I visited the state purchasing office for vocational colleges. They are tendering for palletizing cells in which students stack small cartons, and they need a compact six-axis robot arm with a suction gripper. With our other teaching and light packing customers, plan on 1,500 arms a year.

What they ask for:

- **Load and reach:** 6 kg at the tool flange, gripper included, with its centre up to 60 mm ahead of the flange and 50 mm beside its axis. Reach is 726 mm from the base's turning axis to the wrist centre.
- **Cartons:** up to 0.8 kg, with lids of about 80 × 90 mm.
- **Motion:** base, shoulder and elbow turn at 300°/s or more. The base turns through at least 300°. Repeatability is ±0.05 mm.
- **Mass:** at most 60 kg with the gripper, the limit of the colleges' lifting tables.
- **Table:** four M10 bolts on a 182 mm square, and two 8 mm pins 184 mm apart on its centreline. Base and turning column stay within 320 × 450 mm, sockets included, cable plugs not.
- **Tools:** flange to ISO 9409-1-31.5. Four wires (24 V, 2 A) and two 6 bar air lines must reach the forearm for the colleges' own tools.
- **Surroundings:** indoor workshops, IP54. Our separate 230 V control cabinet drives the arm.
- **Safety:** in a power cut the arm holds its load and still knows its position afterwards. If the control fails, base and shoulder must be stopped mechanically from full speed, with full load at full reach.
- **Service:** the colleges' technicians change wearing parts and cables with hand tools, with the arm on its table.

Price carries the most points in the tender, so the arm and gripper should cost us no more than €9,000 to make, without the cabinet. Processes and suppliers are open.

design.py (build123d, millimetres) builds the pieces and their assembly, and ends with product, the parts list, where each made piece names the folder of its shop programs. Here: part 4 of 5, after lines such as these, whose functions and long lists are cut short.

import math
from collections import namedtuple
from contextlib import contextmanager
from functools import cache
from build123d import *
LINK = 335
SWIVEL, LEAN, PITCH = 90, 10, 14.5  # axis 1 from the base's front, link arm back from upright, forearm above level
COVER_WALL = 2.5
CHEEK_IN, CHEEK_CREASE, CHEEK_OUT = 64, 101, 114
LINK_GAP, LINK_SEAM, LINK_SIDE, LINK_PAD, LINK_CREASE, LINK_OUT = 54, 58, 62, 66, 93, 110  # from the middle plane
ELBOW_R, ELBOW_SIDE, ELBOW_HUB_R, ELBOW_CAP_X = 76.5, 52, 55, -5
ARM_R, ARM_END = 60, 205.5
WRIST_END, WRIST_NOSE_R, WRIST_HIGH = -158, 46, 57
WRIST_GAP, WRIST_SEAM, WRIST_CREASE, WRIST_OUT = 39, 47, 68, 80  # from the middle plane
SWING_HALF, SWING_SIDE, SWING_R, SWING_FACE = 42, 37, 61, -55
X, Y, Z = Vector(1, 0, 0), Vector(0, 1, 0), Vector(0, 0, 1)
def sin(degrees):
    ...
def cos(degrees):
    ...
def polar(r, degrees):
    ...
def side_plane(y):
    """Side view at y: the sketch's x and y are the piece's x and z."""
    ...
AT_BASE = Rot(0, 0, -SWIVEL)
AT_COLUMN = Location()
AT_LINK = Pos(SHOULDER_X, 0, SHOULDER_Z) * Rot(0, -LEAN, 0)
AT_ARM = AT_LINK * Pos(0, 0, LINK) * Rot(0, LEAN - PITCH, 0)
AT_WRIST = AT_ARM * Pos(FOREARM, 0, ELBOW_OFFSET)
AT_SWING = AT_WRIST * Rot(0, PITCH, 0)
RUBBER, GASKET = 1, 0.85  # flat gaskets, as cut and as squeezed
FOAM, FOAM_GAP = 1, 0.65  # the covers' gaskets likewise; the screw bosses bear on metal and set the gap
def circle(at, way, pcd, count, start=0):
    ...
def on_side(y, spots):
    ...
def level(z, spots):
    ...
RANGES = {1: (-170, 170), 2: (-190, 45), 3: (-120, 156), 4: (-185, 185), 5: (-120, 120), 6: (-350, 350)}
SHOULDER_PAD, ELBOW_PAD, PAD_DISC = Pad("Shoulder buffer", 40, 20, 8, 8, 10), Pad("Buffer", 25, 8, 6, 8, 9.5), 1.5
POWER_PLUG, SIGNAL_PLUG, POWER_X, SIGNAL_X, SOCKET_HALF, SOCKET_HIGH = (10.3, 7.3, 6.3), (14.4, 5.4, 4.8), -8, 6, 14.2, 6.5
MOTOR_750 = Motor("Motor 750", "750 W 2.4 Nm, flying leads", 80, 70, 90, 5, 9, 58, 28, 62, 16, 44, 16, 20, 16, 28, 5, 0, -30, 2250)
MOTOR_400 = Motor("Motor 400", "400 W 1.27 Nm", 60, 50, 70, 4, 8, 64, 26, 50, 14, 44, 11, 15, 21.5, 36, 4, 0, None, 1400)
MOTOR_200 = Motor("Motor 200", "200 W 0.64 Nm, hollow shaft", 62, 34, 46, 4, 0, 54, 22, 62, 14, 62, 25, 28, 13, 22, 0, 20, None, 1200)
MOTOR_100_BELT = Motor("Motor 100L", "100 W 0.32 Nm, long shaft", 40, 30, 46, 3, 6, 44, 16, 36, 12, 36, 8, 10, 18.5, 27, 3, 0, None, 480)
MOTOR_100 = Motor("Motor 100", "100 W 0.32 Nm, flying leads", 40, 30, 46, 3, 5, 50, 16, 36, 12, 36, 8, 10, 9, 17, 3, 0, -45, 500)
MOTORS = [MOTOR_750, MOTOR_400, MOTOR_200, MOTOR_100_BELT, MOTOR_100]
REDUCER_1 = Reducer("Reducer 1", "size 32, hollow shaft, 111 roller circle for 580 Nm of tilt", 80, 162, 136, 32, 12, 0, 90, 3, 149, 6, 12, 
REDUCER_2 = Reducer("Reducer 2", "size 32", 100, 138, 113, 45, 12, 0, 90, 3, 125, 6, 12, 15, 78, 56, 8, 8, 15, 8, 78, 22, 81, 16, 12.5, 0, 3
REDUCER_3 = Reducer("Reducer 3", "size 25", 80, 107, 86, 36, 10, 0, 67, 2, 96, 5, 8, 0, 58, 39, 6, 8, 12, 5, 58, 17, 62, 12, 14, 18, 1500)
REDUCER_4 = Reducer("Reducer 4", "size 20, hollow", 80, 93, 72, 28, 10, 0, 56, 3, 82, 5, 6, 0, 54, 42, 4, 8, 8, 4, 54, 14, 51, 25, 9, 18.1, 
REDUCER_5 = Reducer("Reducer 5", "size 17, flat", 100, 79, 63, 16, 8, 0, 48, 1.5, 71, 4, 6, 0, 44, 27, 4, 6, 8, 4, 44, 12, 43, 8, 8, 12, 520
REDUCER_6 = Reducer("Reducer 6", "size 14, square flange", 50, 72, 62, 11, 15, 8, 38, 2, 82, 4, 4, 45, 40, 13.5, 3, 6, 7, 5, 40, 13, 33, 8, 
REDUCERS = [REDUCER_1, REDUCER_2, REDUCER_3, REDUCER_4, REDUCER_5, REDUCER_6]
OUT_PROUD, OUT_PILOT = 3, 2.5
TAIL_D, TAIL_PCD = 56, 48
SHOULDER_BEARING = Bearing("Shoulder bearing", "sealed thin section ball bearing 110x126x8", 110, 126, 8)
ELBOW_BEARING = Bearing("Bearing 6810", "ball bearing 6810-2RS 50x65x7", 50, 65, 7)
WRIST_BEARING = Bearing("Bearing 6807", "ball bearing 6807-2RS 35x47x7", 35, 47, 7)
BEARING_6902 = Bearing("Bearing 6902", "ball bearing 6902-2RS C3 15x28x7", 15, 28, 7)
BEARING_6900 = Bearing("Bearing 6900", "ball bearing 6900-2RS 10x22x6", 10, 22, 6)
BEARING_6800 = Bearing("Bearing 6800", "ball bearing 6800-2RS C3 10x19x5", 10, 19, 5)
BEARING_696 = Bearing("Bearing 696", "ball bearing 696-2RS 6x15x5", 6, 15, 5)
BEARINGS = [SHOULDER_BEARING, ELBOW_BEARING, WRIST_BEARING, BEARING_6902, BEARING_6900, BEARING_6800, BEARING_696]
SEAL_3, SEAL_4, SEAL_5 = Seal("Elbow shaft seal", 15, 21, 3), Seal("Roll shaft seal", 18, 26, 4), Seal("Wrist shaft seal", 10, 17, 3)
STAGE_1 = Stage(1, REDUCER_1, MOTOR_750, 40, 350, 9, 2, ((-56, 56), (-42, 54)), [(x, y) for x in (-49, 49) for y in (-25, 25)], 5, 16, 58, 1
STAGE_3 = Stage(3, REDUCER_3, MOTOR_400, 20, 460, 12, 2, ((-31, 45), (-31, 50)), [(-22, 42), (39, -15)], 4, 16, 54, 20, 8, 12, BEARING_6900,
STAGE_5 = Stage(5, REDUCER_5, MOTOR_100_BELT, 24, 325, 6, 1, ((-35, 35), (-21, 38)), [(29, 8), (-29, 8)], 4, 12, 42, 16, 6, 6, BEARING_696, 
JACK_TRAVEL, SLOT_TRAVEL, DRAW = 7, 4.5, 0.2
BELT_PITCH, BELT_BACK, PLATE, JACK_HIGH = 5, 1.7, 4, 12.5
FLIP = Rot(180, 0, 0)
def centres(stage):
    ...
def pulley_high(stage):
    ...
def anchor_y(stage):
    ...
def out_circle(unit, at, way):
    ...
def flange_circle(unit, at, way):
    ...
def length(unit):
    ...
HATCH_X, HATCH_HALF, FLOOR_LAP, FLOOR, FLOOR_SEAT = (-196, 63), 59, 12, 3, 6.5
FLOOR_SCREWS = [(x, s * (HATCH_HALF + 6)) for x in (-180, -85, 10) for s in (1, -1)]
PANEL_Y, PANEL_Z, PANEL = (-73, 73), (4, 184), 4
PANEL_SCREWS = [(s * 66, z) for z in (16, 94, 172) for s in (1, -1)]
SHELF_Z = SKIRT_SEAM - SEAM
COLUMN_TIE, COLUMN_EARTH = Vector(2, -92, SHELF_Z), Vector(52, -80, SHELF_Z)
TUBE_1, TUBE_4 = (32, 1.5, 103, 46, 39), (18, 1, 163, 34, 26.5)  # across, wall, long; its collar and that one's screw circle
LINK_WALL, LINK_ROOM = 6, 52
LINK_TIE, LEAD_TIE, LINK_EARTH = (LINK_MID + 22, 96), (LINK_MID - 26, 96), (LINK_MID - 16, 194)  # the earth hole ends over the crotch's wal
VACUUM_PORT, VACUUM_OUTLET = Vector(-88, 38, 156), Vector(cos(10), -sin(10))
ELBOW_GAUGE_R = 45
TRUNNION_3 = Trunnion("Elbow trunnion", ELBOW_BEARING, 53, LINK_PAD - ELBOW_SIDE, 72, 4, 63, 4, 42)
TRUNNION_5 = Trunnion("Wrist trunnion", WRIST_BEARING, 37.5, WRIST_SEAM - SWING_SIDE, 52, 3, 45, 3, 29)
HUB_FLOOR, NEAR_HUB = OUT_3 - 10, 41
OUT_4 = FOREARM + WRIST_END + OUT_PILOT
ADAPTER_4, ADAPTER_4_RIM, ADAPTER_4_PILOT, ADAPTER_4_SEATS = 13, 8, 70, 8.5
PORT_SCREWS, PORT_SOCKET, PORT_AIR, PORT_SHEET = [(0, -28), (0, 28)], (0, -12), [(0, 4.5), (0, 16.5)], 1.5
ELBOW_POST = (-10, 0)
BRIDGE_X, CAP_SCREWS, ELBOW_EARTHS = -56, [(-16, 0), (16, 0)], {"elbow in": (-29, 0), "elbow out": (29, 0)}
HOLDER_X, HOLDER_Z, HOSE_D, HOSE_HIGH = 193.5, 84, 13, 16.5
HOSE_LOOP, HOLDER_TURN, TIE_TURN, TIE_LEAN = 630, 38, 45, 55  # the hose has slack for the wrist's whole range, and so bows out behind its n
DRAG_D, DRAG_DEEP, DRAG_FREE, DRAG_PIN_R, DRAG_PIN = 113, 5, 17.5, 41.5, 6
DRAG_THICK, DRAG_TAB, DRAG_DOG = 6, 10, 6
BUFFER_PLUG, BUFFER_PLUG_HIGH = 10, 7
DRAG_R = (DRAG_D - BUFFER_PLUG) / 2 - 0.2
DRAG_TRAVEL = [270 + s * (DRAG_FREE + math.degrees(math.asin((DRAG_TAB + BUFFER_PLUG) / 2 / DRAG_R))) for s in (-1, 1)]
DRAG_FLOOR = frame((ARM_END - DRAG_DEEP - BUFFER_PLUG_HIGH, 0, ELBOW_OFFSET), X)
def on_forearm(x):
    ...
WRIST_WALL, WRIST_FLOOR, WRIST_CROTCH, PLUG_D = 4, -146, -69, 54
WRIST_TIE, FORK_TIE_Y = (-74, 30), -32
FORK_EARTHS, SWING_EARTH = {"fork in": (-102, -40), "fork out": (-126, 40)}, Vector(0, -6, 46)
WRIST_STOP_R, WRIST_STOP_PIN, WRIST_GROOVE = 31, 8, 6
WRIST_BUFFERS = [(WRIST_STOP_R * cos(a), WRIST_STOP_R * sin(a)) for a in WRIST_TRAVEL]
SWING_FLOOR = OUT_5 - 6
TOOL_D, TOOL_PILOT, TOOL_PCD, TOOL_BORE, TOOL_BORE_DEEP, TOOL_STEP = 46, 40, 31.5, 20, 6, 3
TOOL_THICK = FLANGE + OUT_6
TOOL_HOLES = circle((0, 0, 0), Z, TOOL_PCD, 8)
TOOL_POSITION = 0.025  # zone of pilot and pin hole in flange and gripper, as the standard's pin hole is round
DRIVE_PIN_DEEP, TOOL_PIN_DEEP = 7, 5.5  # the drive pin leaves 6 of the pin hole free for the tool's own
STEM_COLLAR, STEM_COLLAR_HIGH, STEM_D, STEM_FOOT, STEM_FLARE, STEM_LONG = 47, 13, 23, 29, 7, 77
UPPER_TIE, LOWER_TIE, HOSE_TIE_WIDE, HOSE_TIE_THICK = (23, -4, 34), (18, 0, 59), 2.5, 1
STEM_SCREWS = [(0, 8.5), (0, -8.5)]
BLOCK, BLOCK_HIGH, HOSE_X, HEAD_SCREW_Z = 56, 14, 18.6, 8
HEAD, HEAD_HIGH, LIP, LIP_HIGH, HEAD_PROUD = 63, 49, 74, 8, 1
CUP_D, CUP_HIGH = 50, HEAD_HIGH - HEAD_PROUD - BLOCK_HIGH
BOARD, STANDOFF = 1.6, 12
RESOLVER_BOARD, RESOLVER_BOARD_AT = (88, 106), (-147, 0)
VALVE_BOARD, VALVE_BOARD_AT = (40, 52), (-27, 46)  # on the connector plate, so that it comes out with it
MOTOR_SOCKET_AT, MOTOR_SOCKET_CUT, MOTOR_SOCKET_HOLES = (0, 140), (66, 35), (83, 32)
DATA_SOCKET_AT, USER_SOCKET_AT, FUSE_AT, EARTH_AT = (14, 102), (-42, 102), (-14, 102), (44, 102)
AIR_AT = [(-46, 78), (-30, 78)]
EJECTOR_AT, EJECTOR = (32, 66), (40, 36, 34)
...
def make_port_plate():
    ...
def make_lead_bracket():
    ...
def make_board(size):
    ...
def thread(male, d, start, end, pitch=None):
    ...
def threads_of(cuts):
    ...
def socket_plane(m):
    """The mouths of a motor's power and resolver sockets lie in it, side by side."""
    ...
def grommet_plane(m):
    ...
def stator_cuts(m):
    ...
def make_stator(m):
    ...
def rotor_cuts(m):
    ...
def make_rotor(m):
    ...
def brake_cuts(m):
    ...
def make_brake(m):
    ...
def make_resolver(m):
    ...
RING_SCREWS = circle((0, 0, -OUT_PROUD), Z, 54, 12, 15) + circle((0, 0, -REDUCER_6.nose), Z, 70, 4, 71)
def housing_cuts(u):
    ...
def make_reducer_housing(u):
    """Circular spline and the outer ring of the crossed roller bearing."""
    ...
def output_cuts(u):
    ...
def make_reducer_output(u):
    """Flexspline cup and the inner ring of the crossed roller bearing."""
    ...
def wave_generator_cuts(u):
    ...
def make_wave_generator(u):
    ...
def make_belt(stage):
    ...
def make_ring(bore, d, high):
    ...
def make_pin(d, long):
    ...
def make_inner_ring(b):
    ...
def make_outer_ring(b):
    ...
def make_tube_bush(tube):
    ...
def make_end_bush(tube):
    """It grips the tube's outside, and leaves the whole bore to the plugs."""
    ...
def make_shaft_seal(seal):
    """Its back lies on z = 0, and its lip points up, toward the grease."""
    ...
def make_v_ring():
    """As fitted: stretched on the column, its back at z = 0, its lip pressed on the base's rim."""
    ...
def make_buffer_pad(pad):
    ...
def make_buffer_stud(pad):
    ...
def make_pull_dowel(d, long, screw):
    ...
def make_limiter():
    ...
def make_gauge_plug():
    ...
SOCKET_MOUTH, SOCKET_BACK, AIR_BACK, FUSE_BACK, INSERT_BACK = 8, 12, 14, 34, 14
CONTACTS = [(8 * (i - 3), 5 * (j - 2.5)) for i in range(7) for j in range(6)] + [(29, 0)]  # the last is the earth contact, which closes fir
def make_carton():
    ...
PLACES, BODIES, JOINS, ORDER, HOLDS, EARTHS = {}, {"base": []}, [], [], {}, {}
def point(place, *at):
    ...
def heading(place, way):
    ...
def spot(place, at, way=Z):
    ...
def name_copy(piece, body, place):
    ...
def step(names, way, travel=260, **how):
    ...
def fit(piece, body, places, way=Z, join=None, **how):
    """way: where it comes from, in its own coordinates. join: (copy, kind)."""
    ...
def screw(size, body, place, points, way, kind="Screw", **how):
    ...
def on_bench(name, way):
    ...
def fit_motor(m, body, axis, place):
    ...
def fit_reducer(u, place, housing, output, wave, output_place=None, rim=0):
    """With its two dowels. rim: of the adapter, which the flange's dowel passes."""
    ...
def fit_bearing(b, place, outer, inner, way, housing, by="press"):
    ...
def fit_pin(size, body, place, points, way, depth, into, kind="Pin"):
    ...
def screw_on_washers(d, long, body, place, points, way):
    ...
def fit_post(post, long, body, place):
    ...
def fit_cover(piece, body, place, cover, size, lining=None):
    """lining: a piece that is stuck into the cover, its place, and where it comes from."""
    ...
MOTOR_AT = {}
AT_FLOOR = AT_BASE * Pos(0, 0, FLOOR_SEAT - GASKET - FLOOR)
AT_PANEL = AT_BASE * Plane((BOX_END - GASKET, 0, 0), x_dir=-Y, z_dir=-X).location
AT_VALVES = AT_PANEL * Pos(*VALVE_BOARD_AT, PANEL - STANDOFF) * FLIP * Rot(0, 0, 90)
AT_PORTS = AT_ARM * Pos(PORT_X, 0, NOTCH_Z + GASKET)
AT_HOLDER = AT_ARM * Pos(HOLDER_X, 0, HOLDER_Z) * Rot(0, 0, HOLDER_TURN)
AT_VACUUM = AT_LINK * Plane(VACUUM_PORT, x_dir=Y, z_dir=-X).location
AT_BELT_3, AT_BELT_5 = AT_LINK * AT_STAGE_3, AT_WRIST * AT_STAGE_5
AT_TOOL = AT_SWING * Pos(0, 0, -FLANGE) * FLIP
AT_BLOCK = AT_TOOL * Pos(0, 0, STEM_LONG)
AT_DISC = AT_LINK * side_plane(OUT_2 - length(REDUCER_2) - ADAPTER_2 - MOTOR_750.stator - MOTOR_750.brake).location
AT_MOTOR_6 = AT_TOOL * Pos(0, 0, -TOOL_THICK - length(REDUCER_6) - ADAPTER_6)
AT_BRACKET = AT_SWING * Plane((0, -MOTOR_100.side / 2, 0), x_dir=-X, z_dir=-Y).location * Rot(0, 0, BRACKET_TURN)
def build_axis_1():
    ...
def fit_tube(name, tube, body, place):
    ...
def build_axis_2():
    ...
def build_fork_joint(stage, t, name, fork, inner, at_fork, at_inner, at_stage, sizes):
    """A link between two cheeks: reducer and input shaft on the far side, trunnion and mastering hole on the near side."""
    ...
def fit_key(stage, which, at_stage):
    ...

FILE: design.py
def build_belt_stage(stage, name, body, link, at_stage):
    m, motor = stage.motor, at_stage * Pos(0, -centres(stage))
    fit_pin("8x28" if stage.anchor == 8 else "6x24", body, at_stage, [(0, anchor_y(stage), 0)], Z, 12 if stage.anchor == 8 else 8, link)
    with on_bench(f"motor {stage.axis}", list(Y)):
        fit(f"{name} motor plate", body, motor)
        fit("Nut M4", body, spot(motor, (0, stage.tab, JACK_HIGH), -Y))
        screw(f"M4x{stage.jack}", body, motor, [(0, stage.tab - JACK_TRAVEL, JACK_HIGH)], -Y, "Tension screw")
        rotor = fit_motor(m, body, stage.axis, motor)
        screw(f"M{m.screw}x{m.plate + PLATE}", body, motor, circle((0, 0, -m.plate), Z, m.pcd, 4, 45), -Z)
    screw_on_washers(stage.screw, stage.clamp, body, motor, level(PLATE, stage.clamps), Z)
    fit_key(stage, 1, at_stage)
    top, wheels = m.shoulder + pulley_high(stage), [(f"rotor {stage.axis}", motor), (f"input {stage.axis}", at_stage)]
    for (shaft, place), spindle in zip(wheels, (rotor, f"{name} input shaft-1")):
        fit(f"{name} pulley", shaft, place * Pos(0, 0, m.shoulder), join=(spindle, "glue"))
    fit(f"{name} belt", body, at_stage * Pos(0, 0, top - stage.wide - 0.5))
    for shaft, place in wheels:
        fit(f"{name} pulley rim", shaft, place * Pos(0, 0, top))
        screw(f"M{m.end_screw}x{2 * m.end_screw + 2}", shaft, place, [(0, 0, top + stage.disc)], Z, "Button screw")


def fit_tie_mount(hold, body, place, size="M4x10", **how):
    HOLDS[hold] = fit("Tie mount", body, place, **how)
    screw(size, body, place, [(0, 0, 3)], Z, "Button screw", **how)


def fit_earth(name, body, place):
    """The screw for a ring terminal, on a machined face that is kept bare."""
    fit("Toothed washer", body, place)
    EARTHS[name] = (screw("M4x8", body, place, [(0, 0, 0.5)], Z, "Button screw"), place)


def build_axis_3():
    with on_bench("elbow housing", heading(AT_LINK, Z)):
        fit("Elbow housing", "elbow housing", AT_ARM)
        fit_bearing(ELBOW_BEARING, spot(AT_ARM, (0, -ELBOW_SIDE, 0), Y), "elbow housing", "link arm", -Z, "Elbow housing-1")
    build_fork_joint(STAGE_3, TRUNNION_3, "Elbow", ("link arm", "Link arm-1", LINK_PAD), ("elbow housing", HUB_FLOOR), AT_LINK * Pos(0, 0, LINK), AT_ARM, AT_BELT_3,
                     {"output": 20, "flange": "M5x25", "trunnion": "M4x12", "gauge": ELBOW_GAUGE_R})
    HOLDS["elbow"] = fit_post(ELBOW_TIE_POST, 60, "elbow housing", spot(AT_ARM, on_side(HUB_FLOOR, [ELBOW_POST])[0], -Y))
    fit_tie_mount("bridge", "elbow housing", AT_ARM * Plane((BRIDGE_X, 0, 0), x_dir=Z, z_dir=-X).location)
    for name, (y, z) in ELBOW_EARTHS.items():
        fit_earth(name, "elbow housing", spot(AT_ARM, (BRIDGE_X, y, z), -X))
    build_belt_stage(STAGE_3, "Elbow", "link arm", "Link arm-1", AT_BELT_3)


def fit_in_panel(piece, nut, body, place, spots, thick):
    fit(piece, body, [place * Pos(*p, thick) for p in spots])
    fit(nut, body, [place * Pos(*p) * FLIP for p in spots])


def build_axis_4():
    unit = spot(AT_ARM, on_forearm(OUT_4), X)
    adapter = unit * Pos(0, 0, -length(REDUCER_4))
    motor, ahead = adapter * Pos(0, 0, -ADAPTER_4), heading(AT_ARM, X)
    with on_bench("motor 4", ahead):
        fit("Roll adapter", "elbow housing", adapter)
        fit("O-ring 34x1", "elbow housing", motor * Pos(0, 0, 0.4), -Z)
        rotor = fit_motor(MOTOR_200, "elbow housing", 4, motor)
        seats = circle((0, 0, -ADAPTER_4_SEATS), Z, MOTOR_200.pcd, 4, 45)
        fit("Bonded seal", "elbow housing", [adapter * Pos(p) for p in seats])
        screw("M4x12", "elbow housing", adapter, [p + Z for p in seats], Z)
        wave = fit("Reducer 4 wave generator", "rotor 4", unit, join=(rotor, "glue"))
        fit(SEAL_4.name, "rotor 4", adapter * Pos(0, 0, REDUCER_4.hub + 1), join=(wave, "press"))
        fit("O-ring 56x1.5", "elbow housing", adapter * Pos(0, 0, -0.6))
    with on_bench("reducer 4", ahead):
        fit_reducer(REDUCER_4, unit, "elbow housing", "wrist", None, rim=ADAPTER_4_RIM)
    screw("M5x30", "elbow housing", unit, flange_circle(REDUCER_4, (0, 0, -REDUCER_4.nose), Z), Z)
    fit("Wrist buffer", "elbow housing", [AT_ARM * DRAG_FLOOR.location * Pos(polar(DRAG_R, a)) for a in DRAG_TRAVEL], join=("Elbow housing-1", "glue"))
    fit("Drag ring", "drag ring", spot(AT_ARM, on_forearm(ARM_END - DRAG_DEEP - DRAG_DOG + 0.1), X) * Rot(0, 180, 0), -Z)
    with on_bench("wrist fork", ahead):
        fork = fit("Wrist fork", "wrist", AT_WRIST)
        fit_pin("6x14", "wrist", AT_WRIST, [(WRIST_END, 0, DRAG_PIN_R)], -X, 10, fork, "Stop pin")
        fit("O-ring 18x1.5", "wrist", spot(AT_WRIST, (WRIST_END + OUT_PILOT + 1, 0, 0), -X))
    screw("M4x16", "wrist", AT_WRIST, out_circle(REDUCER_4, (WRIST_FLOOR, 0, 0), X), X)
    fit_tie_mount("fork", "wrist", spot(AT_WRIST, (WRIST_FLOOR, FORK_TIE_Y, 0), X), path=[heading(AT_WRIST, 25 * X), heading(AT_WRIST, -80 * Y)])
    fit_tube("Forearm", TUBE_4, "wrist", spot(AT_WRIST, (WRIST_FLOOR, 0, 0), X) * Rot(0, 0, 90))
    fit("Fork plug", "wrist", spot(AT_WRIST, (WRIST_CROTCH, 0, 0), X), join=("Wrist fork-1", "press"))


def build_user_ports():
    """They close the window through which motor 4 is plugged."""
    fit("Port gasket", "elbow housing", AT_PORTS * Pos(0, 0, -GASKET))
    with on_bench("user ports", heading(AT_ARM, Z)):
        fit("Port plate", "elbow housing", AT_PORTS)
        fit_in_panel("User socket", "Panel nut M12", "elbow housing", AT_PORTS, [PORT_SOCKET], PORT_SHEET)
        fit_in_panel("Air bulkhead", "Panel nut M8", "elbow housing", AT_PORTS, PORT_AIR, PORT_SHEET)
    screw("M3x8", "elbow housing", AT_PORTS, level(PORT_SHEET, PORT_SCREWS), Z, "Button screw")
    fit("Socket cap", "elbow housing", AT_PORTS * Pos(*PORT_SOCKET, PORT_SHEET + SOCKET_MOUTH))


def build_axis_5():
    with on_bench("swing body", heading(AT_WRIST, X)):
        fit("Swing body", "swing body", AT_SWING)
        fit_bearing(WRIST_BEARING, spot(AT_SWING, (0, -SWING_SIDE, 0), Y), "swing body", "wrist", -Z, "Swing body-1")
        fit("Wrist buffer", "swing body", [spot(AT_SWING, p, -Y) for p in on_side(BUFFER_PLUG_HIGH - SWING_SIDE, WRIST_BUFFERS)], join=("Swing body-1", "press"))
    build_fork_joint(STAGE_5, TRUNNION_5, "Wrist", ("wrist", "Wrist fork-1", WRIST_SEAM), ("swing body", SWING_FLOOR), AT_WRIST, AT_SWING, AT_BELT_5,
                     {"output": 14, "flange": "M4x18", "trunnion": "M3x10", "gauge": -WRIST_STOP_R})
    fit_pin("8x20", "wrist", AT_WRIST, [(0, -SWING_SIDE, WRIST_STOP_R)], -Y, WRIST_GROOVE - 1, "Wrist fork-1", "Stop pin")
    build_belt_stage(STAGE_5, "Wrist", "wrist", "Wrist fork-1", AT_BELT_5)
    fit_tie_mount("wrist", "wrist", spot(AT_WRIST, on_side(-WRIST_SEAM, [WRIST_TIE])[0], -Y))
    for name, at in FORK_EARTHS.items():
        fit_earth(name, "wrist", spot(AT_WRIST, on_side(-WRIST_SEAM, [at])[0], -Y))
    fit_earth("swing", "swing body", spot(AT_SWING, SWING_EARTH, -Z))


def build_axis_6():
    unit = AT_TOOL * Pos(0, 0, -TOOL_THICK)
    adapter, motor = unit * Pos(0, 0, -length(REDUCER_6)), AT_MOTOR_6
    with on_bench("drive 6", heading(unit, Z)):
        fit("Flange adapter", "swing body", adapter)
        fit("O-ring 30x1", "swing body", motor * Pos(0, 0, 0.4), -Z)
        fit_motor(MOTOR_100, "swing body", 6, motor)
        screw("M3x10", "swing body", motor, circle((0, 0, -MOTOR_100.plate), Z, MOTOR_100.pcd, 4, 45), -Z)
        fit("Reducer 6 wave generator", "rotor 6", unit)
        fit("End washer M3", "rotor 6", adapter * Pos(0, 0, REDUCER_6.hub))
        screw("M3x8", "rotor 6", adapter, [(0, 0, REDUCER_6.hub + 1)], Z)
        fit("O-ring 38x1", "swing body", adapter * Pos(0, 0, -0.4))
        fit_reducer(REDUCER_6, unit, "swing body", "flange", None)
        screw("M3x16", "swing body", motor, circle((0, 0, 0), Z, TAIL_PCD, 4), -Z)
        screw("M3x8", "swing body", unit, RING_SCREWS, Z)
    screw("M4x25", "swing body", unit, flange_circle(REDUCER_6, (0, 0, -REDUCER_6.nose), Z), Z)
    HOLDS["swing"] = fit("Lead bracket", "swing body", AT_BRACKET)
    screw("M3x6", "swing body", AT_BRACKET, level(BRACKET_SHEET, BRACKET_SCREWS), Z, "Button screw")
    fit("Tool flange", "flange", AT_TOOL)
    screw("M3x8", "flange", AT_TOOL, out_circle(REDUCER_6, (0, 0, -TOOL_BORE_DEEP), Z), Z, "Button screw")

def build_electrics():
    with on_bench("floor", list(-Z)):
        fit("Floor plate", "base", AT_FLOOR)
        fit("Standoff", "base", [AT_FLOOR * Pos(*p) for p in FLOOR_STANDOFFS], -Z, ("Floor plate-1", "press"))
        fit("Resolver board", "base", AT_FLOOR * Pos(*RESOLVER_BOARD_AT, STANDOFF))
        screw("M3x6", "base", AT_FLOOR, level(STANDOFF + BOARD, FLOOR_STANDOFFS), Z, "Button screw")
        fit_tie_mount("floor", "base", AT_FLOOR * Pos(*FLOOR_TIE, FLOOR), "M3x6")
        fit("Floor gasket", "base", AT_FLOOR * Pos(0, 0, FLOOR))
    screw("M4x10", "base", AT_FLOOR, level(0, FLOOR_SCREWS), -Z, "Button screw")
    fit("Panel gasket", "base", AT_PANEL * Pos(0, 0, -GASKET))
    with on_bench("connector plate", heading(AT_PANEL, Z)):
        fit("Connector plate", "base", AT_PANEL)
        fit("Standoff", "base", [AT_PANEL * Pos(*p, PANEL) * FLIP for p in PANEL_STANDOFFS], -Z, ("Connector plate-1", "press"))
        fit("Valve board", "base", AT_VALVES)
        screw("M3x6", "base", AT_VALVES, level(BOARD, board_holes(VALVE_BOARD)), Z, "Button screw")
        socket = AT_PANEL * Pos(*MOTOR_SOCKET_AT, PANEL)
        step([name_copy("Motor socket", "base", socket), name_copy("Motor insert", "base", socket)], heading(socket, Z))
        screw("M4x8", "base", socket, level(4, corners(MOTOR_SOCKET_HOLES)), Z)
        fit_in_panel("M12 socket", "Panel nut M12", "base", AT_PANEL, [USER_SOCKET_AT], PANEL)
        fit_in_panel("Data socket", "Panel nut M12", "base", AT_PANEL, [DATA_SOCKET_AT], PANEL)
        fit_in_panel("Air bulkhead", "Panel nut M8", "base", AT_PANEL, AIR_AT, PANEL)
        fit_in_panel("Fuse holder", "Panel nut M12", "base", AT_PANEL, [FUSE_AT], PANEL)
        fit("Fuse", "base", AT_PANEL * Pos(*FUSE_AT, PANEL - 25))
        fit("Fuse cap", "base", AT_PANEL * Pos(*FUSE_AT, PANEL))
        fit("Ejector", "base", AT_PANEL * Pos(*EJECTOR_AT), -Z)
        screw("M4x10", "base", AT_PANEL, level(PANEL, around(EJECTOR_AT, EJECTOR_SCREWS)), Z, "Button screw")
        fit("Earth stud", "base", AT_PANEL * Pos(*EARTH_AT) * FLIP)
        fit("Toothed washer", "base", AT_PANEL * Pos(*EARTH_AT, PANEL))
        fit("Nut M4", "base", AT_PANEL * Pos(*EARTH_AT, PANEL + 0.5))
    fit("Toothed washer", "base", [AT_PANEL * Pos(*p, PANEL) for p in PANEL_SCREWS])  # they cut the paint, and earth the base
    screw("M4x12", "base", AT_PANEL, level(PANEL + 0.5, PANEL_SCREWS), Z)


def close_covers():
    fit("Cheek gasket", "column", side_plane(-CHEEK_IN).location, join=("Cheek plate-1", "glue"))
    fit("Skirt gasket", "column", Pos(0, 0, SHELF_Z), -Y, ("Column-1", "glue"))
    for s in (1, -1):
        fit("Link gasket", "link arm", AT_LINK * side_plane(s * (LINK_SEAM - FOAM_GAP + FOAM / 2) + FOAM / 2).location, -s * Z, ("Link arm-1", "glue"))
        fit("Wrist gasket", "wrist", AT_WRIST * side_plane(s * (WRIST_SEAM + FOAM / 2) + FOAM / 2).location, -s * Z, ("Wrist fork-1", "glue"))
    fit_cover("Elbow cap", "elbow housing", AT_ARM, elbow_cap(), "M4x8", ("Cap tape", AT_ARM, X))
    fit_cover("Shoulder cover", "column", AT_COLUMN, shoulder_cover(), "M4x8")
    fit_cover("Shoulder cap", "column", AT_COLUMN, shoulder_cap(), "M4x10")
    fit_cover("Link cable cover", "link arm", AT_LINK, link_cover(-1), "M4x8")
    fit_cover("Wrist cable cover", "wrist", AT_WRIST, wrist_cover(-1), "M4x10")
    link_lining = AT_BELT_3 * Pos(0, -centres(STAGE_3) / 2, LINK_OUT - COVER_WALL - LINK_PAD - LINK_FOAM.thick)
    wrist_lining = AT_BELT_5 * Pos(0, -centres(STAGE_5) / 2, WRIST_OUT - COVER_WALL - WRIST_SEAM - WRIST_FOAM.thick)
    fit_cover("Link belt cover", "link arm", AT_LINK, link_cover(1), "M4x8", ("Link cover pad", link_lining, -Z))
    fit_cover("Wrist belt cover", "wrist", AT_WRIST, wrist_cover(1), "M4x10", ("Wrist cover pad", wrist_lining, -Z))


def build_gripper():
    with on_bench("gripper stem", heading(AT_TOOL, Z)):
        stem = fit("Gripper stem", "flange", AT_TOOL)
        fit_pin("5x10", "flange", AT_TOOL, TOOL_HOLES[:1], -Z, TOOL_PIN_DEEP, stem)
    for p in TOOL_HOLES[1:]:
        out = Vector(heading(AT_TOOL, p.normalized()))
        fit("Screw M5x20", "flange", AT_TOOL * Pos(p.X, p.Y, STEM_COLLAR_HIGH), path=[heading(AT_TOOL, Z * 22), list(out * 60)])
    fit("Vacuum block", "flange", AT_BLOCK)
    screw("M4x16", "flange", AT_BLOCK, level(BLOCK_HIGH - 4, STEM_SCREWS), Z)
    fit("Passage plug", "flange", spot(AT_BLOCK, BLOCK_PLUG, X))
    fit("Hose nipple", "flange", spot(AT_BLOCK, (HOSE_X, 0, 0), -Z), path=[heading(AT_BLOCK, Z * -8), heading(AT_BLOCK, X * 60)])
    cup = AT_BLOCK * Pos(0, 0, BLOCK_HIGH)
    step([name_copy("Cup nipple", "flange", cup), name_copy("Suction cup", "flange", cup)], heading(cup, Z), 60)
    fit("Suction head", "flange", AT_BLOCK)
    for at, way in BLOCK_SCREWS:
        screw("M4x8", "flange", AT_BLOCK, [at + way * (HEAD - BLOCK) / 2], way, travel=40)
    fit("Hose holder", "elbow housing", AT_HOLDER)
    screw("M4x8", "elbow housing", AT_HOLDER, [(0, 0, 3)], Z, "Button screw")
    for name, at in (("Upper", UPPER_TIE), ("Lower", LOWER_TIE)):
        fit(f"{name} hose tie", "flange", AT_TOOL * Pos(0, 0, at[2]), join=("Gripper stem-1", "tie"), in_place="tied")
    fit("Carton", "flange", cup * Pos(0, 0, CUP_HIGH))


def copies(piece, shape):
    return [place * shape for place in PLACES[piece]]


# ---------------------------------------------------------------- wiring
# The controller stands in its own cabinet, with the six servo amplifiers, the brake outputs and the stop circuit that cuts them.
# Motors    three phases, 230 V, from the amplifiers by the motor socket: 4.1 A on axes 1 and 2, 2.4 A on 3, 1.5 A on 4, 1.1 A on 5 and 6; peaks are three times that.
# Brakes    24 V, 0.4 A each, from the brake outputs by the motor socket; they shut when the power is cut.
# +24V      0.3 A by the data socket to the resolver board: it feeds and reads each motor's resolver and temperature sensor, and answers on RS-485.
#           Its capacitors keep it counting until the brakes have stopped the arm. Every pair's screen is earthed at both ends.
# +24V_IO   by the motor socket and the 3 A fuse to the valve board: the ejector's two valves and its vacuum switch, 0.1 A.
# Earth     from the motor socket's leading contact to the stud on the connector plate; the six motors' earth cores are spliced to it, and use no pole of the socket.
# User      four wires, 24 V 2 A, and two air lines from the connector plate to the ports on the forearm.
# Over each joint the fine-stranded wires lie loose in a greased braid, tied on both sides; at axes 2 and 5 they wind round the axis out of an S-shaped loop, and so bend and hardly twist.
# Each set is finished and tested on the bench, and is threaded with its plugs on. The sets part at plug pairs in the base, under the near covers and under the elbow cap.
PHASES = {1: ("AWG18", 4.1), 2: ("AWG18", 4.1), 3: ("AWG22", 2.4), 4: ("AWG24", 1.5), 5: ("AWG24", 1.1), 6: ("AWG24", 1.1)}
PAIR_COLOURS = [("white", "brown"), ("red", "black"), ("grey", "pink"), ("blue", "violet")]
BONDING = "AWG18 flex PTFE green-yellow"
BASE_PLUGS = {"x1": ([1], (-150, -28, 100)), "x2": ([2, 3], (-160, 22, 108)), "x4": ([4, 5, 6], (-150, 48, 108))}  # the motors that each feeds, and its place
AIR_HOSE = {"kind": "PU hose", "d": 4}


def end(on, by, place, at, out, row=X, **more):
    return {"on": on, "by": by, "at": point(place, *at), "out": heading(place, out), "row": heading(place, row), **more}


def tie(on, place, at, along):
    return {"tie": on, "at": point(place, *at), "along": heading(place, along)}


def led(place, *points):
    return [point(place, *p) for p in points]


def insert_end(pins):
    back = AT_PANEL * Pos(*MOTOR_SOCKET_AT, PANEL - INSERT_BACK)
    return end("Motor insert-1", "ferrule", back, (0, 0, 0), -Z, pins={str(pin): point(back, *CONTACTS[pin - 1]) for pin in pins})


def earth_end(name, out, **more):
    on, place = EARTHS[name]
    return end(on, "ring M4", place, (0, 0, 0), out, Z, **more)


def bonding(*rings):
    return [["PE", f"{a}.1", f"{b}.1", BONDING] for a, b in zip(rings, rings[1:])]


def motor_wires(axis, start, first, finish, last=1, earth=None):
    """first and last: the pin at which the six cores begin in either end. earth: where the earth core starts, if elsewhere."""
    size, amps = PHASES[axis]
    cores = [(f"{phase}{axis}", size, colour, amps) for phase, colour in zip("UVW", ("brown", "black", "grey"))]
    cores += [("PE", size, "green-yellow", 0), (f"BRAKE{axis}", "AWG26", "red", 0.4), (f"BRAKE{axis}_0V", "AWG26", "blue", 0.4)]
    return [[net, earth if earth and net == "PE" else f"{start}.{first + k}", f"{finish}.{last + k}", f"{size} flex PTFE {colour}", load] for k, (net, size, colour, load) in enumerate(cores)]


def resolver_pairs(axis, start, finish, taken=0):
    nets = resolver_nets(axis)
    return [{"kind": "2x0.06 screened twisted pair robot cable", "d": 1.7, "from": start, "to": finish,
             "cores": [[nets[pin - 1], str(pin), str(taken + pin), colour, 0.04] for pin, colour in zip(pins, (*colours, "drain"))]} for pins, colours in zip(RESOLVER_PINS, PAIR_COLOURS)]


def plug_pairs(harness):
    """That set's halves of the inline pairs; the wires of the first set leave along out."""
    pairs = [(name, ("Panel", "Arm" if axes != [1] else "Motor 1"), f"Micro-Fit 2x{3 * len(axes)}", "base", AT_BASE, at, Z, X) for name, (axes, at) in BASE_PLUGS.items()] + [
        ("m2", ("Arm", "Motor 2"), "Micro-Fit 2x3", "link arm", AT_LINK, (-35, -60, 122), X, Y),
        ("r2", ("Arm", "Motor 2"), "DF11 2x6", "link arm", AT_LINK, (-35, -64, 135), X, Y),
        ("x5", ("Arm", "Forearm"), "Micro-Fit 2x6", "elbow housing", AT_ARM, (-28, -6, -48), X, Y),
        ("e5", ("Arm", "Forearm"), "DF11 2x6", "elbow housing", AT_ARM, (-36, -16, -32), X, Y),
        ("e6", ("Arm", "Forearm"), "DF11 2x7", "elbow housing", AT_ARM, (-36, 6, -32), X, Y),
        ("m6", ("Forearm", "Motor 6"), "Micro-Fit 2x3", "wrist", AT_WRIST, (-112, -64, 17), -X, Z),
        ("r6", ("Forearm", "Motor 6"), "DF11 2x6", "wrist", AT_WRIST, (-112, -64, -17), -X, Z),
    ]
    return {name: {"by": by, "body": body, "at": point(place, *at), "out": heading(place, out * s), "row": heading(place, row), "mates": f"{other}.{name}"}
            for name, sets, by, body, place, at, out, row in pairs for s, (own, other) in ((1, sets), (-1, sets[::-1])) if own == harness}


def motor_plugs(axis):
    m, place, parts = MOTOR_AT[axis]
    sockets = place * socket_plane(m).location
    return {f"m{axis}": end(parts[3], "Micro-Fit 2x3", sockets, (POWER_X, 0, 0), Z), f"r{axis}": end(parts[3], "DF11 2x6", sockets, (SIGNAL_X, 0, 0), Z)}


def resolver_plug(axis):
    return {"board": "Resolver board-1", "ref": f"J{axis}", "keyed": "numbered sleeves and stepped lengths"}


def runs_of(over_joints, branches):
    return [*({"via": via, "cover": "braid"} for via in over_joints), *([hold, long, name] for hold, tails in branches.items() for name, long in tails.items())]


def panel_harness():
    ends = {
        "power": insert_end([pin for pin in range(1, 39) if pin % 6 != 4] + [43]),
        "fuse": end("Fuse holder-1", "solder", AT_PANEL, (*FUSE_AT, PANEL - FUSE_BACK), -Z, pitch=5),
        "valves": {"board": "Valve board-1", "ref": "J1"},
        "stud": end("Earth stud-1", "ring M4", AT_PANEL, (*EARTH_AT, 0), Y, -Z),
        "earths": {"by": "splice", "at": point(AT_BASE, -185, -42, 142), "along": heading(AT_BASE, X)},
        **plug_pairs("Panel"),
    }
    wires = [["+24V_IN", "power.37", "fuse.1", "AWG22 red", 3], ["+24V_IO", "fuse.2", "valves.1", "AWG22 red", 3], ["GND", "power.38", "valves.2", "AWG22 blue", 3],
             ["PE", "power.43", "earths.1", "1.5 mm2 green-yellow"], ["PE", "earths.1", "stud.1", "1.5 mm2 green-yellow"]]
    for plug, (axes, _) in BASE_PLUGS.items():
        for k, axis in enumerate(axes):
            wires += motor_wires(axis, "power", 6 * axis - 5, plug, 6 * k + 1, "earths.1")
    holds = {"split": {"at": point(AT_BASE, -168, 0, 146), "along": heading(AT_BASE, X)}}
    branches = {"split": {"power": 36, "fuse": 85, "earths": 75, "valves": 150, "x1": 58, "x2": 50, "x4": 70}, "earths": {"stud": 48}}
    return {"name": "Panel", "after": "Earth stud-1", "ends": ends, "holds": holds, "runs": runs_of([], branches), "wires": wires}


def arm_harness():
    """From the base to the elbow."""
    ends = {
        "stud": end("Earth stud-1", "ring M4", AT_PANEL, (*EARTH_AT, 0), Vector(-1, -1).normalized(), -Z),
        "column earth": earth_end("column", -X, mm2=2.5), "link earth": earth_end("link", -Y, mm2=2.5), "elbow earth": earth_end("elbow in", Y),
        "user in": end("M12 socket-1", "JST PH 4", AT_PANEL, (*USER_SOCKET_AT, PANEL - SOCKET_BACK), -Z),
        "user out": end("User socket-1", "JST PH 4", AT_PORTS, (*PORT_SOCKET, PORT_SHEET - SOCKET_BACK), -Z),
        "ejector": end("Ejector-1", "fitting", AT_PANEL, (EJECTOR_AT[0], EJECTOR_AT[1] + EJECTOR_PORTS[0][1], -EJECTOR[2]), -Z),
        "vacuum": end("Vacuum elbow-1", "fitting", AT_VACUUM, (0, 0, -LINK_WALL - 2), -Z),
        **plug_pairs("Arm"), **motor_plugs(3), **motor_plugs(4),
    }
    wires = [[f"USER{pin}", f"user in.{pin}", f"user out.{pin}", f"AWG24 flex PTFE {colour}", 2] for pin, colour in enumerate(("brown", "white", "blue", "black"), 1)]
    wires += bonding("stud", "column earth", "link earth", "elbow earth")
    cables = [AIR_HOSE | {"from": "ejector", "to": "vacuum"}]
    for k, (inlet, outlet) in enumerate(zip(AIR_AT, PORT_AIR), 1):
        ends[f"air in {k}"] = end(f"Air bulkhead-{k + 2}", "fitting", AT_PANEL, (*inlet, PANEL - AIR_BACK), -Z)
        ends[f"air out {k}"] = end(f"Air bulkhead-{k}", "fitting", AT_PORTS, (*outlet, PORT_SHEET - AIR_BACK), -Z)
        cables.append(AIR_HOSE | {"from": f"air in {k}", "to": f"air out {k}"})
    for axis, *power, signal in ((2, "x2", 1, "m2", "r2"), (3, "x2", 7, "m3", "r3"), (4, "x4", 1, "m4", "r4"), (5, "x4", 7, "x5", "e5"), (6, "x4", 13, "x5", 7, "e6")):
        ends[f"j{axis}"] = resolver_plug(axis)
        wires += motor_wires(axis, *power)
        cables += resolver_pairs(axis, f"j{axis}", signal)
    holds = {
        "floor": tie(HOLDS["floor"], AT_FLOOR, (*FLOOR_TIE, FLOOR + TIE_MOUNT + 8.5), X),
        "column": tie(HOLDS["column"], AT_COLUMN, COLUMN_TIE + Z * (TIE_MOUNT + 8.5), X),
        "disc": tie(HOLDS["disc"], AT_DISC * Rot(0, 0, DISC_TIE_TURN), (DISC_TIE_R, 0, DISC_THICK + 8.5), Y),
        "link": tie("Link arm-1", AT_LINK, (LINK_TIE[0], 8.5 - LINK_ROOM, LINK_TIE[1]), Z),
        "elbow": tie(HOLDS["elbow"], AT_ARM, (1, -30, 0), Y),
        "box": {"at": point(AT_BASE, -135, 45, 55), "along": heading(AT_BASE, Vector(1, 0, -0.5).normalized())},
    }
    branches = {
        "box": {"floor": 90, "x2": 64, "x4": 54, "stud": 145, "user in": 110, "air in 1": 85, "air in 2": 90, "ejector": 110, **{f"j{axis}": 122 - 15 * axis for axis in range(2, 7)}},
        "column": {"column earth": 46},
        "link": {"m2": 42, "r2": 58, "m3": 75, "r3": 80, "vacuum": 142, "link earth": 115},
        "elbow": {"m4": 95, "r4": 105, "user out": 112, "air out 1": 115, "air out 2": 122, "x5": 70, "e5": 62, "e6": 68, "elbow earth": 100},
    }
    over_joints = [
        ["floor", 392, *led(AT_BASE, (-10, 44, 26), (4, 16, 45), (0, 0, 85), (0, 0, 222)), *led(AT_COLUMN, (-6, -22, 250), (-16, -55, 253), (-16, -80, 247)), "column"],
        ["column", 342, *led(AT_COLUMN, (51, -90, 256), (41, -90, 304), (-5, -86, 330), (-31, -82, 374), (-26, -82, 416), (2, -82, 446)), "disc"],
        ["disc", 195, *led(AT_LINK, (38, -70, 8), (41, -52, 0), (52, -28, 8), (42, -20, 42), (5, -35, 62)), "link"],
        ["link", 290, *led(AT_LINK, (-6, -72, 150), (-8, -92, 290), (0, -72, 330)), "elbow"],
    ]
    return {"name": "Arm", "after": "Tool flange-1", "ends": ends, "holds": holds, "runs": runs_of(over_joints, branches), "wires": wires, "cables": cables}


def forearm_harness():
    """From the elbow through the tube of axis 4 to the wrist."""
    ends = {"elbow earth": earth_end("elbow out", Y), "fork earth": earth_end("fork in", -X), **plug_pairs("Forearm"), **motor_plugs(5)}
    holds = {"bridge": tie(HOLDS["bridge"], AT_ARM, (BRIDGE_X - TIE_MOUNT - 4.2, 0, 0), Z), "fork": tie(HOLDS["fork"], AT_WRIST, (WRIST_FLOOR + TIE_MOUNT + 4.2, FORK_TIE_Y, 0), -Y)}
    branches = {"bridge": {"x5": 66, "e5": 52, "e6": 49, "elbow earth": 60}, "fork": {"m5": 55, "r5": 55, "m6": 55, "r6": 55, "fork earth": 68}}
    over_joint = ["bridge", 332, *led(AT_ARM, (-45, 0, 25), (60, 0, 25), (220, 0, 25)), "fork"]
    return {"name": "Forearm", "after": "Tool flange-1", "ends": ends, "holds": holds, "runs": runs_of([over_joint], branches),
            "wires": motor_wires(5, "x5", 1, "m5") + motor_wires(6, "x5", 7, "m6") + bonding("elbow earth", "fork earth"), "cables": resolver_pairs(5, "e5", "r5") + resolver_pairs(6, "e6", "r6")}


def motor_leads(axis, power, signal, holds, runs, ends={}, wires=[]):
    (m, place, parts), name = MOTOR_AT[axis], f"Motor {axis}"
    ends = {"motor": end(parts[0], "lead", place * grommet_plane(m).location, (0, 0, 0), Z, pitch=0.2), **plug_pairs(name), **ends}
    return {"name": name, "after": "Tool flange-1", "ends": ends, "holds": holds, "runs": runs, "wires": motor_wires(axis, power, 1, "motor") + wires, "cables": resolver_pairs(axis, signal, "motor", 6)}


def flying_leads():
    leads_750 = lambda power, signal: runs_of([], {"fork": {"motor": 100, power: 42, signal: 58}})
    in_base = {"fork": {"at": point(AT_BASE, -165, -45, 62), "along": heading(AT_BASE, X)}}
    in_link = {"fork": tie("Link arm-1", AT_LINK, (LEAD_TIE[0], 3.5 - LINK_ROOM, LEAD_TIE[1]), Z)}
    in_wrist = {"meet": {"at": point(AT_BRACKET, -4, -4.5, 16), "along": heading(AT_BRACKET, Z)},
                "swing": tie(HOLDS["swing"], AT_BRACKET * Pos(0, BRACKET_HOLE_Y) * Rot(0, 0, 20), (0, 5, BRACKET_RISE + 4 * BRACKET_SHEET + 3.2), X),
                "wrist": tie(HOLDS["wrist"], AT_WRIST, (WRIST_TIE[0], -WRIST_SEAM - TIE_MOUNT - 3.5, WRIST_TIE[1]), X)}
    loop = ["wrist", 180, *led(AT_WRIST, (-54, -60, 21), (-57, -60, 0), (-73, -60, -17), (-72, -60, -38), (-51, -60, -44), (-29, -60, -41), (-8, -60, -33)), "swing"]
    wrist_runs = [["meet", 58, *led(AT_BRACKET, (-7, -5, 33), (-13, 8, 41)), "swing"],
                  *runs_of([loop], {"meet": {"motor": 15, "swing earth": 55}, "wrist": {"m6": 38, "r6": 70, "fork earth": 48}})]
    rings = {"fork earth": earth_end("fork out", X), "swing earth": earth_end("swing", Y, after=EARTHS["swing"][0])}
    return [motor_leads(1, "x1", "j1", in_base, leads_750("x1", "j1"), {"j1": resolver_plug(1)}),
            motor_leads(2, "m2", "r2", in_link, leads_750("m2", "r2")),
            motor_leads(6, "m6", "r6", in_wrist, wrist_runs, rings, bonding(*rings))]


def lead(name, first, second, via, nets, wire, amps, cover="twisted", after="Earth stud-1"):
    colours = ("brown", "white", "blue", "black", "grey")
    return {"name": name, "after": after, "ends": {"a": first, "b": second}, "runs": [{"via": ["a", *via, "b"], "cover": cover}],
            "wires": [[net, f"a.{pin}", f"b.{pin}", f"{wire} {colour}", amps] for pin, (net, colour) in enumerate(zip(nets, colours), 1)]}


def gripper_hose():
    """Outside, in a corrugated conduit: from the link arm's back over elbow and wrist to the gripper."""
    ends = {"link": end("Vacuum elbow-1", "fitting", AT_VACUUM, 9 * Z + 14 * VACUUM_OUTLET, VACUUM_OUTLET, Y), "gripper": end("Hose nipple-1", "fitting", AT_BLOCK, (HOSE_X, 0, -6), -Z)}
    holds = {"holder": {"by": "Hose holder-1", "at": point(AT_HOLDER, 0, 0, HOSE_HIGH), "along": heading(AT_HOLDER, X)},
             "stem 1": tie("Upper hose tie-1", AT_TOOL, UPPER_TIE, Vector(-sin(TIE_LEAN) * cos(TIE_TURN), sin(TIE_LEAN) * sin(TIE_TURN), cos(TIE_LEAN))),
             "stem 2": {"by": "Lower hose tie-1", "at": point(AT_TOOL, *LOWER_TIE), "along": heading(AT_TOOL, Z)}}
    over_elbow = [[-112, 168, 575], [-136, 170, 620], [-151, 112, 713], [-98, 56, 791], [18, 8, 843]]
    over_wrist = [[230, 50, 910], [330, 110, 920], [400, 140, 860], [390, 90, 770]]
    return {"name": "Gripper hose", "ends": ends, "holds": holds, "cables": [{"kind": "PU hose", "d": 6, "from": "link", "to": "gripper"}],
            "runs": [{"via": ["link", 680, *over_elbow, "holder", HOSE_LOOP, *over_wrist, "stem 1", 26.8, "stem 2"], "cover": "conduit 9"}, ["stem 2", 12, "gripper"]]}


def harnesses():
    board = lambda name, ref: {"board": f"{name} board-1", "ref": ref, "keyed": "marked sleeves and lengths"}
    data = end("Data socket-1", "solder", AT_PANEL, (*DATA_SOCKET_AT, PANEL - SOCKET_BACK), -Z, pitch=2.2)
    ejector = end("Ejector-1", "JST PH 5", AT_PANEL, (EJECTOR_AT[0], EJECTOR_AT[1] - 9, -EJECTOR[2]), -Z)
    return [
        panel_harness(), arm_harness(), forearm_harness(), *flying_leads(), gripper_hose(),
        lead("Data", data, board("Resolver", "J7") | {"after": "@connector plate"}, [125], DATA_NETS, "AWG24", 0.3),
        lead("Valve link", board("Resolver", "J8"), board("Valve", "J3"), [100], LINK_NETS, "AWG26", 0.01, after="Tool flange-1"),
        lead("Ejector", ejector, board("Valve", "J2"), [95], EJECTOR_NETS, "AWG24", 0.1, "sleeve"),
    ]


A356, ALUMINIUM, ALLOY_STEEL, SHEET_STEEL, STAINLESS = "aluminium A356", "aluminium 6061-T6", "alloy steel 42CrMo4", "steel DC01", "stainless steel 304"
WHITE, WHITE_PLASTIC = "#e9e6dc paint", "#e9e6dc plastic"
STANDARDS = {"Screw": "ISO4762", "Button screw": "ISO7380", "Tension screw": "ISO4017", "Washer": "ISO7089", "Pin": "ISO2338", "O-ring": "ORING"}
PLATED = {f"Screw {size}": {"finish": "zinc steel"} for size in ("M3x8", "M4x8", "M4x10", "M4x25", "M5x20")}
POSE = {1: SWIVEL, 2: -90 - LEAN, 3: 90 + LEAN - PITCH, 4: 0, 5: 90 + PITCH, 6: 0}


def made(name, material, finish, cuts=()):
    return name, {"folder": name.lower().replace(" ", "_"), "material": material, "finish": finish, "threads": threads_of(cuts)}


def bought(name, what, finish, grams, **more):
    return name, {"bought": what, "finish": finish, "grams": grams, **more}


def bought_drives():
    for m in MOTORS:
        what = f"AC servomotor 230 V {m.label}, with shaft seal, 24 V brake, 4 V resolver and temperature sensor"
        yield bought(f"{m.name} stator", what, "black paint", round(0.54 * m.grams), threads=threads_of(stator_cuts(m)))
        yield bought(f"{m.name} rotor", what, "steel", round(0.26 * m.grams), threads=threads_of(rotor_cuts(m)))
        yield bought(f"{m.name} brake", what, "zinc steel", round(0.16 * m.grams), threads=threads_of(brake_cuts(m)))
        yield bought(f"{m.name} resolver", what, "black plastic", round(0.04 * m.grams))
    for u in REDUCERS:
        what = f"strain wave reducer {u.label}, {u.ratio}:1, sealed, with crossed roller output"
        yield bought(f"{u.name} housing", what, "black paint" if u.tail else "blackened steel", round(0.62 * u.grams), threads=threads_of(housing_cuts(u)))
        yield bought(f"{u.name} output", what, "steel", round(0.28 * u.grams), threads=threads_of(output_cuts(u)))
        yield bought(f"{u.name} wave generator", what, "steel", round(0.1 * u.grams), threads=threads_of(wave_generator_cuts(u)))
    for b in BEARINGS:
        for ring in ("outer", "inner"):
            yield f"{b.name} {ring}", {"bought": b.bought, "finish": "steel", "material": "bearing steel 100Cr6"}


def bought_pads():
    for pad, rubber, steel in ((SHOULDER_PAD, 28, 18), (ELBOW_PAD, 4, 7)):
        what = f"polyurethane stop buffer {pad.d}x{pad.high}, 90 Shore A, with M{pad.stud} stud"
        yield bought(f"{pad.name} pad", what, "#e9e6dc rubber", rubber, material="TPU")
        yield bought(f"{pad.name} stud", what, "zinc steel", steel, threads=[thread(True, pad.stud, (0, 0, 0), (0, 0, -pad.stud_long))])


def hinge(name, on, moves, place, way=Z, axis=None):
    limits = {"range": [end - POSE[axis] for end in RANGES[axis]]} if axis else {}
    return {"name": name, "type": "hinge", "on": on, "moves": moves, "at": point(place), "axis": heading(place, way), **limits}


def drive(axis, rated, peak, speed):
    return {"joint": f"axis {axis}", "by": MOTOR_AT[axis][2][:2], "rated": rated, "peak": peak, "speed": speed, "brake": True}


def strain_wave(axis, shaft, sign=-1):
    unit = REDUCERS[axis - 1]
    return {"follows": f"{shaft} {axis}", "drive": f"axis {axis}", "ratio": sign * unit.ratio, "between": [f"{unit.name} wave generator-1", f"{unit.name} output-1"], "unit": True}


def tool_fit(pilot, pilot_z, pin_z):
    """Face, pilot and pin hole of the tool flange or the gripper."""
    face, register = [*polar(TOOL_PCD / 2, 180 / len(TOOL_HOLES)), 0], [-pilot / 2, 0, pilot_z]
    return {"general": "ISO 2768-mK", "datums": [face, register], "features": [{"at": at, "position": TOOL_POSITION} for at in (register, [TOOL_PCD / 2, 0, pin_z])]}


def pallet_pose(swivel, shoulder, elbow, turn=0, roll=0):
    """Axis 5 keeps the tool plumb."""
    return {"axis 1": swivel, "axis 2": shoulder, "axis 3": elbow, "axis 4": roll, "axis 5": -shoulder - elbow, "axis 6": turn}


if __name__ == "__main__":
    for build in (build_axis_1, build_axis_2, build_axis_3, build_axis_4, build_axis_5, build_axis_6, build_user_ports, build_electrics, close_covers, build_gripper):
        build()

    assembly = Compound(children=[
        *copies("Base", make_base()),  # Base
        *copies("Column", make_column()),  # Column
        *copies("Cheek plate", make_cheek_plate()),  # Cheek plate
        *copies("Link arm", make_link_arm()),  # Link arm
        *copies("Elbow housing", make_elbow_housing()),  # Elbow housing
        *copies("Wrist fork", make_wrist_fork()),  # Wrist fork
        *copies("Swing body", make_swing_body()),  # Swing body
        *copies("Shoulder cover", make_shoulder_cover()),  # Shoulder cover
        *copies("Shoulder cap", make_shoulder_cap()),  # Shoulder cap
        *copies("Link cable cover", make_link_cable_cover()),  # Link cable cover
        *copies("Link belt cover", make_link_belt_cover()),  # Link belt cover
        *copies("Elbow cap", make_elbow_cap()),  # Elbow cap
        *copies("Wrist cable cover", make_wrist_cable_cover()),  # Wrist cable cover
        *copies("Wrist belt cover", make_wrist_belt_cover()),  # Wrist belt cover
        *copies("Link cover pad", sheet_piece(LINK_FOAM)),  # Link cover pad
        *copies("Wrist cover pad", sheet_piece(WRIST_FOAM)),  # Wrist cover pad
        *copies("Base motor plate", make_motor_plate(STAGE_1)),  # Base motor plate
        *copies("Base motor pulley", make_pulley(STAGE_1, MOTOR_750.shaft)),  # Base motor pulley
        *copies("Base input pulley", make_pulley(STAGE_1, REDUCER_1.shaft)),  # Base input pulley
        *copies("Base pulley rim", sheet_piece(pulley_rim(STAGE_1))),  # Base pulley rim
        *copies("Base clamp ring", sheet_piece(CLAMP_RING)),  # Base clamp ring

        *copies("Shoulder adapter", lathe_piece(SHOULDER_ADAPTER)),  # Shoulder adapter
        *copies("Roll adapter", lathe_piece(ROLL_ADAPTER)),  # Roll adapter
        *copies("Flange adapter", lathe_piece(FLANGE_ADAPTER)),  # Flange adapter
        *copies("Base cable tube", make_base_cable_tube()),  # Base cable tube
        *copies("Base tube collar", lathe_piece(tube_collar(TUBE_1))),  # Base tube collar
        *copies("Forearm cable tube", lathe_piece(forearm_tube())),  # Forearm cable tube
        *copies("Forearm tube collar", lathe_piece(tube_collar(TUBE_4))),  # Forearm tube collar
        *copies("Elbow input shaft", make_input_shaft(STAGE_3)),  # Elbow input shaft
        *copies("Elbow input cover", lathe_piece(input_cover(STAGE_3))),  # Elbow input cover
        *copies("Elbow pulley", make_pulley(STAGE_3, MOTOR_400.shaft)),  # Elbow pulley
        *copies("Elbow pulley rim", sheet_piece(pulley_rim(STAGE_3))),  # Elbow pulley rim
        *copies("Elbow motor plate", make_motor_plate(STAGE_3)),  # Elbow motor plate
        *copies("Elbow trunnion", lathe_piece(trunnion(TRUNNION_3))),  # Elbow trunnion
        *copies("Wrist input shaft", make_input_shaft(STAGE_5)),  # Wrist input shaft
        *copies("Wrist input cover", lathe_piece(input_cover(STAGE_5))),  # Wrist input cover
        *copies("Wrist pulley", make_pulley(STAGE_5, MOTOR_100_BELT.shaft)),  # Wrist pulley
        *copies("Wrist pulley rim", sheet_piece(pulley_rim(STAGE_5))),  # Wrist pulley rim
        *copies("Wrist motor plate", make_motor_plate(STAGE_5)),  # Wrist motor plate
        *copies("Wrist trunnion", lathe_piece(trunnion(TRUNNION_5))),  # Wrist trunnion
        *copies("Drag ring", make_drag_ring()),  # Drag ring
        *copies("Stop arm", sheet_piece(stop_arm())),  # Stop arm
        *copies("Buffer", sheet_piece(STOP_CAP)),  # Buffer
        *copies("Cable disc", lathe_piece(cable_disc())),  # Cable disc
        *copies("Lead bracket", make_lead_bracket()),  # Lead bracket
        *copies("Tool flange", lathe_piece(TOOL_FLANGE)),  # Tool flange
        *copies("Floor plate", sheet_piece(FLOOR_PLATE)),  # Floor plate
        *copies("Connector plate", sheet_piece(CONNECTOR_PLATE)),  # Connector plate
        *copies("Panel gasket", sheet_piece(PANEL_GASKET)),  # Panel gasket
        *copies("Floor gasket", sheet_piece(FLOOR_GASKET)),  # Floor gasket
        *copies("Roof gasket", sheet_piece(ROOF_GASKET)),  # Roof gasket
        *copies("Port gasket", sheet_piece(PORT_GASKET)),  # Port gasket
        *copies("Link gasket", sheet_piece(link_gasket())),  # Link gasket
        *copies("Wrist gasket", sheet_piece(wrist_gasket())),  # Wrist gasket
        *copies("Cheek gasket", sheet_piece(shoulder_gaskets()[0])),  # Cheek gasket
        *copies("Skirt gasket", sheet_piece(shoulder_gaskets()[1])),  # Skirt gasket
        *copies("Elbow tie post", lathe_piece(tie_post(ELBOW_TIE_POST))),  # Elbow tie post
        *copies("Roof lid", sheet_piece(ROOF_LID)),  # Roof lid
        *copies("Port plate", make_port_plate()),  # Port plate
        *copies("Resolver board", make_board(RESOLVER_BOARD)),  # Resolver board
        *copies("Valve board", make_board(VALVE_BOARD)),  # Valve board
        *copies("Gripper stem", lathe_piece(GRIPPER_STEM)),  # Gripper stem
        *copies("Vacuum block", make_vacuum_block()),  # Vacuum block
        *copies("Suction head", make_suction_head()),  # Suction head
        *copies("Carton", make_carton()),  # Carton
        *copies("Motor 750 stator", make_stator(MOTOR_750)),  # Motor 750 stator
        *copies("Motor 750 rotor", make_rotor(MOTOR_750)),  # Motor 750 rotor
        *copies("Motor 750 brake", make_brake(MOTOR_750)),  # Motor 750 brake
        *copies("Motor 750 resolver", make_resolver(MOTOR_750)),  # Motor 750 resolver
        *copies("Motor 400 stator", make_stator(MOTOR_400)),  # Motor 400 stator
        *copies("Motor 400 rotor", make_rotor(MOTOR_400)),  # Motor 400 rotor
        *copies("Motor 400 brake", make_brake(MOTOR_400)),  # Motor 400 brake
        *copies("Motor 400 resolver", make_resolver(MOTOR_400)),  # Motor 400 resolver
        *copies("Motor 200 stator", make_stator(MOTOR_200)),  # Motor 200 stator
        *copies("Motor 200 rotor", make_rotor(MOTOR_200)),  # Motor 200 rotor
        *copies("Motor 200 brake", make_brake(MOTOR_200)),  # Motor 200 brake
        *copies("Motor 200 resolver", make_resolver(MOTOR_200)),  # Motor 200 resolver
        *copies("Motor 100L stator", make_stator(MOTOR_100_BELT)),  # Motor 100L stator
        *copies("Motor 100L rotor", make_rotor(MOTOR_100_BELT)),  # Motor 100L rotor
        *copies("Motor 100L brake", make_brake(MOTOR_100_BELT)),  # Motor 100L brake
        *copies("Motor 100L resolver", make_resolver(MOTOR_100_BELT)),  # Motor 100L resolver
        *copies("Motor 100 stator", make_stator(MOTOR_100)),  # Motor 100 stator
        *copies("Motor 100 rotor", make_rotor(MOTOR_100)),  # Motor 100 rotor
        *copies("Motor 100 brake", make_brake(MOTOR_100)),  # Motor 100 brake
        *copies("Motor 100 resolver", make_resolver(MOTOR_100)),  # Motor 100 resolver
        *copies("Reducer 1 housing", make_reducer_housing(REDUCER_1)),  # Reducer 1 housing
        *copies("Reducer 1 output", make_reducer_output(REDUCER_1)),  # Reducer 1 output
        *copies("Reducer 1 wave generator", make_wave_generator(REDUCER_1)),  # Reducer 1 wave generator
        *copies("Reducer 2 housing", make_reducer_housing(REDUCER_2)),  # Reducer 2 housing
        *copies("Reducer 2 output", make_reducer_output(REDUCER_2)),  # Reducer 2 output
        *copies("Reducer 2 wave generator", make_wave_generator(REDUCER_2)),  # Reducer 2 wave generator
        *copies("Reducer 3 housing", make_reducer_housing(REDUCER_3)),  # Reducer 3 housing
        *copies("Reducer 3 output", make_reducer_output(REDUCER_3)),  # Reducer 3 output
        *copies("Reducer 3 wave generator", make_wave_generator(REDUCER_3)),  # Reducer 3 wave generator
        *copies("Reducer 4 housing", make_reducer_housing(REDUCER_4)),  # Reducer 4 housing
        *copies("Reducer 4 output", make_reducer_output(REDUCER_4)),  # Reducer 4 output
        *copies("Reducer 4 wave generator", make_wave_generator(REDUCER_4)),  # Reducer 4 wave generator
        *copies("Reducer 5 housing", make_reducer_housing(REDUCER_5)),  # Reducer 5 housing
        *copies("Reducer 5 output", make_reducer_output(REDUCER_5)),  # Reducer 5 output
        *copies("Reducer 5 wave generator", make_wave_generator(REDUCER_5)),  # Reducer 5 wave generator
        *copies("Reducer 6 housing", make_reducer_housing(REDUCER_6)),  # Reducer 6 housing
        *copies("Reducer 6 output", make_reducer_output(REDUCER_6)),  # Reducer 6 output
        *copies("Reducer 6 wave generator", make_wave_generator(REDUCER_6)),  # Reducer 6 wave generator
        *copies("Shoulder bearing outer", make_outer_ring(SHOULDER_BEARING)),  # Shoulder bearing outer
        *copies("Shoulder bearing inner", make_inner_ring(SHOULDER_BEARING)),  # Shoulder bearing inner
        *copies("Bearing 6810 outer", make_outer_ring(ELBOW_BEARING)),  # Bearing 6810 outer
        *copies("Bearing 6810 inner", make_inner_ring(ELBOW_BEARING)),  # Bearing 6810 inner
        *copies("Bearing 6807 outer", make_outer_ring(WRIST_BEARING)),  # Bearing 6807 outer
        *copies("Bearing 6807 inner", make_inner_ring(WRIST_BEARING)),  # Bearing 6807 inner
        *copies("Bearing 6902 outer", make_outer_ring(BEARING_6902)),  # Bearing 6902 outer
        *copies("Bearing 6902 inner", make_inner_ring(BEARING_6902)),  # Bearing 6902 inner
        *copies("Bearing 6900 outer", make_outer_ring(BEARING_6900)),  # Bearing 6900 outer
        *copies("Bearing 6900 inner", make_inner_ring(BEARING_6900)),  # Bearing 6900 inner
        *copies("Bearing 6800 outer", make_outer_ring(BEARING_6800)),  # Bearing 6800 outer
        *copies("Bearing 6800 inner", make_inner_ring(BEARING_6800)),  # Bearing 6800 inner
        *copies("Bearing 696 outer", make_outer_ring(BEARING_696)),  # Bearing 696 outer
        *copies("Bearing 696 inner", make_inner_ring(BEARING_696)),  # Bearing 696 inner
        *copies("Base belt", make_belt(STAGE_1)),  # Base belt
        *copies("Elbow belt", make_belt(STAGE_3)),  # Elbow belt
        *copies("Wrist belt", make_belt(STAGE_5)),  # Wrist belt
        *copies("Base tube bush", make_tube_bush(TUBE_1)),  # Base tube bush
        *copies("Forearm tube bush", make_end_bush(TUBE_4)),  # Forearm tube bush
        *copies("Toothed washer", make_ring(4.3, 8, 0.5)),  # Toothed washer
        *copies("V-ring", make_v_ring()),  # V-ring
        *copies("Elbow shaft seal", make_shaft_seal(SEAL_3)),  # Elbow shaft seal
        *copies("Roll shaft seal", make_shaft_seal(SEAL_4)),  # Roll shaft seal
        *copies("Wrist shaft seal", make_shaft_seal(SEAL_5)),  # Wrist shaft seal
        *copies("Gauge plug", make_gauge_plug()),  # Gauge plug
        *copies("Compression limiter", make_limiter()),  # Compression limiter
        *copies("Buffer pad", make_buffer_pad(ELBOW_PAD)),  # Buffer pad
        *copies("Buffer stud", make_buffer_stud(ELBOW_PAD)),  # Buffer stud
        *copies("Shoulder buffer pad", make_buffer_pad(SHOULDER_PAD)),  # Shoulder buffer pad
        *copies("Shoulder buffer stud", make_buffer_stud(SHOULDER_PAD)),  # Shoulder buffer stud
        *copies("Wrist buffer", make_pin(BUFFER_PLUG + 0.2, BUFFER_PLUG_HIGH)),  # Wrist buffer
        *copies("Stop pin 6x14", make_pin(6, 14)),  # Stop pin 6x14
        *copies("Stop pin 8x20", make_pull_dowel(WRIST_STOP_PIN, 20, 5)),  # Stop pin 8x20
        *copies("Elbow wave washer", make_ring(16, 21.7, STAGE_3.spring)),  # Elbow wave washer
        *copies("Wrist wave washer", make_ring(10.5, 14.7, STAGE_5.spring)),  # Wrist wave washer
        *copies("Bonded seal", make_ring(4.1, 7.2, 1)),  # Bonded seal
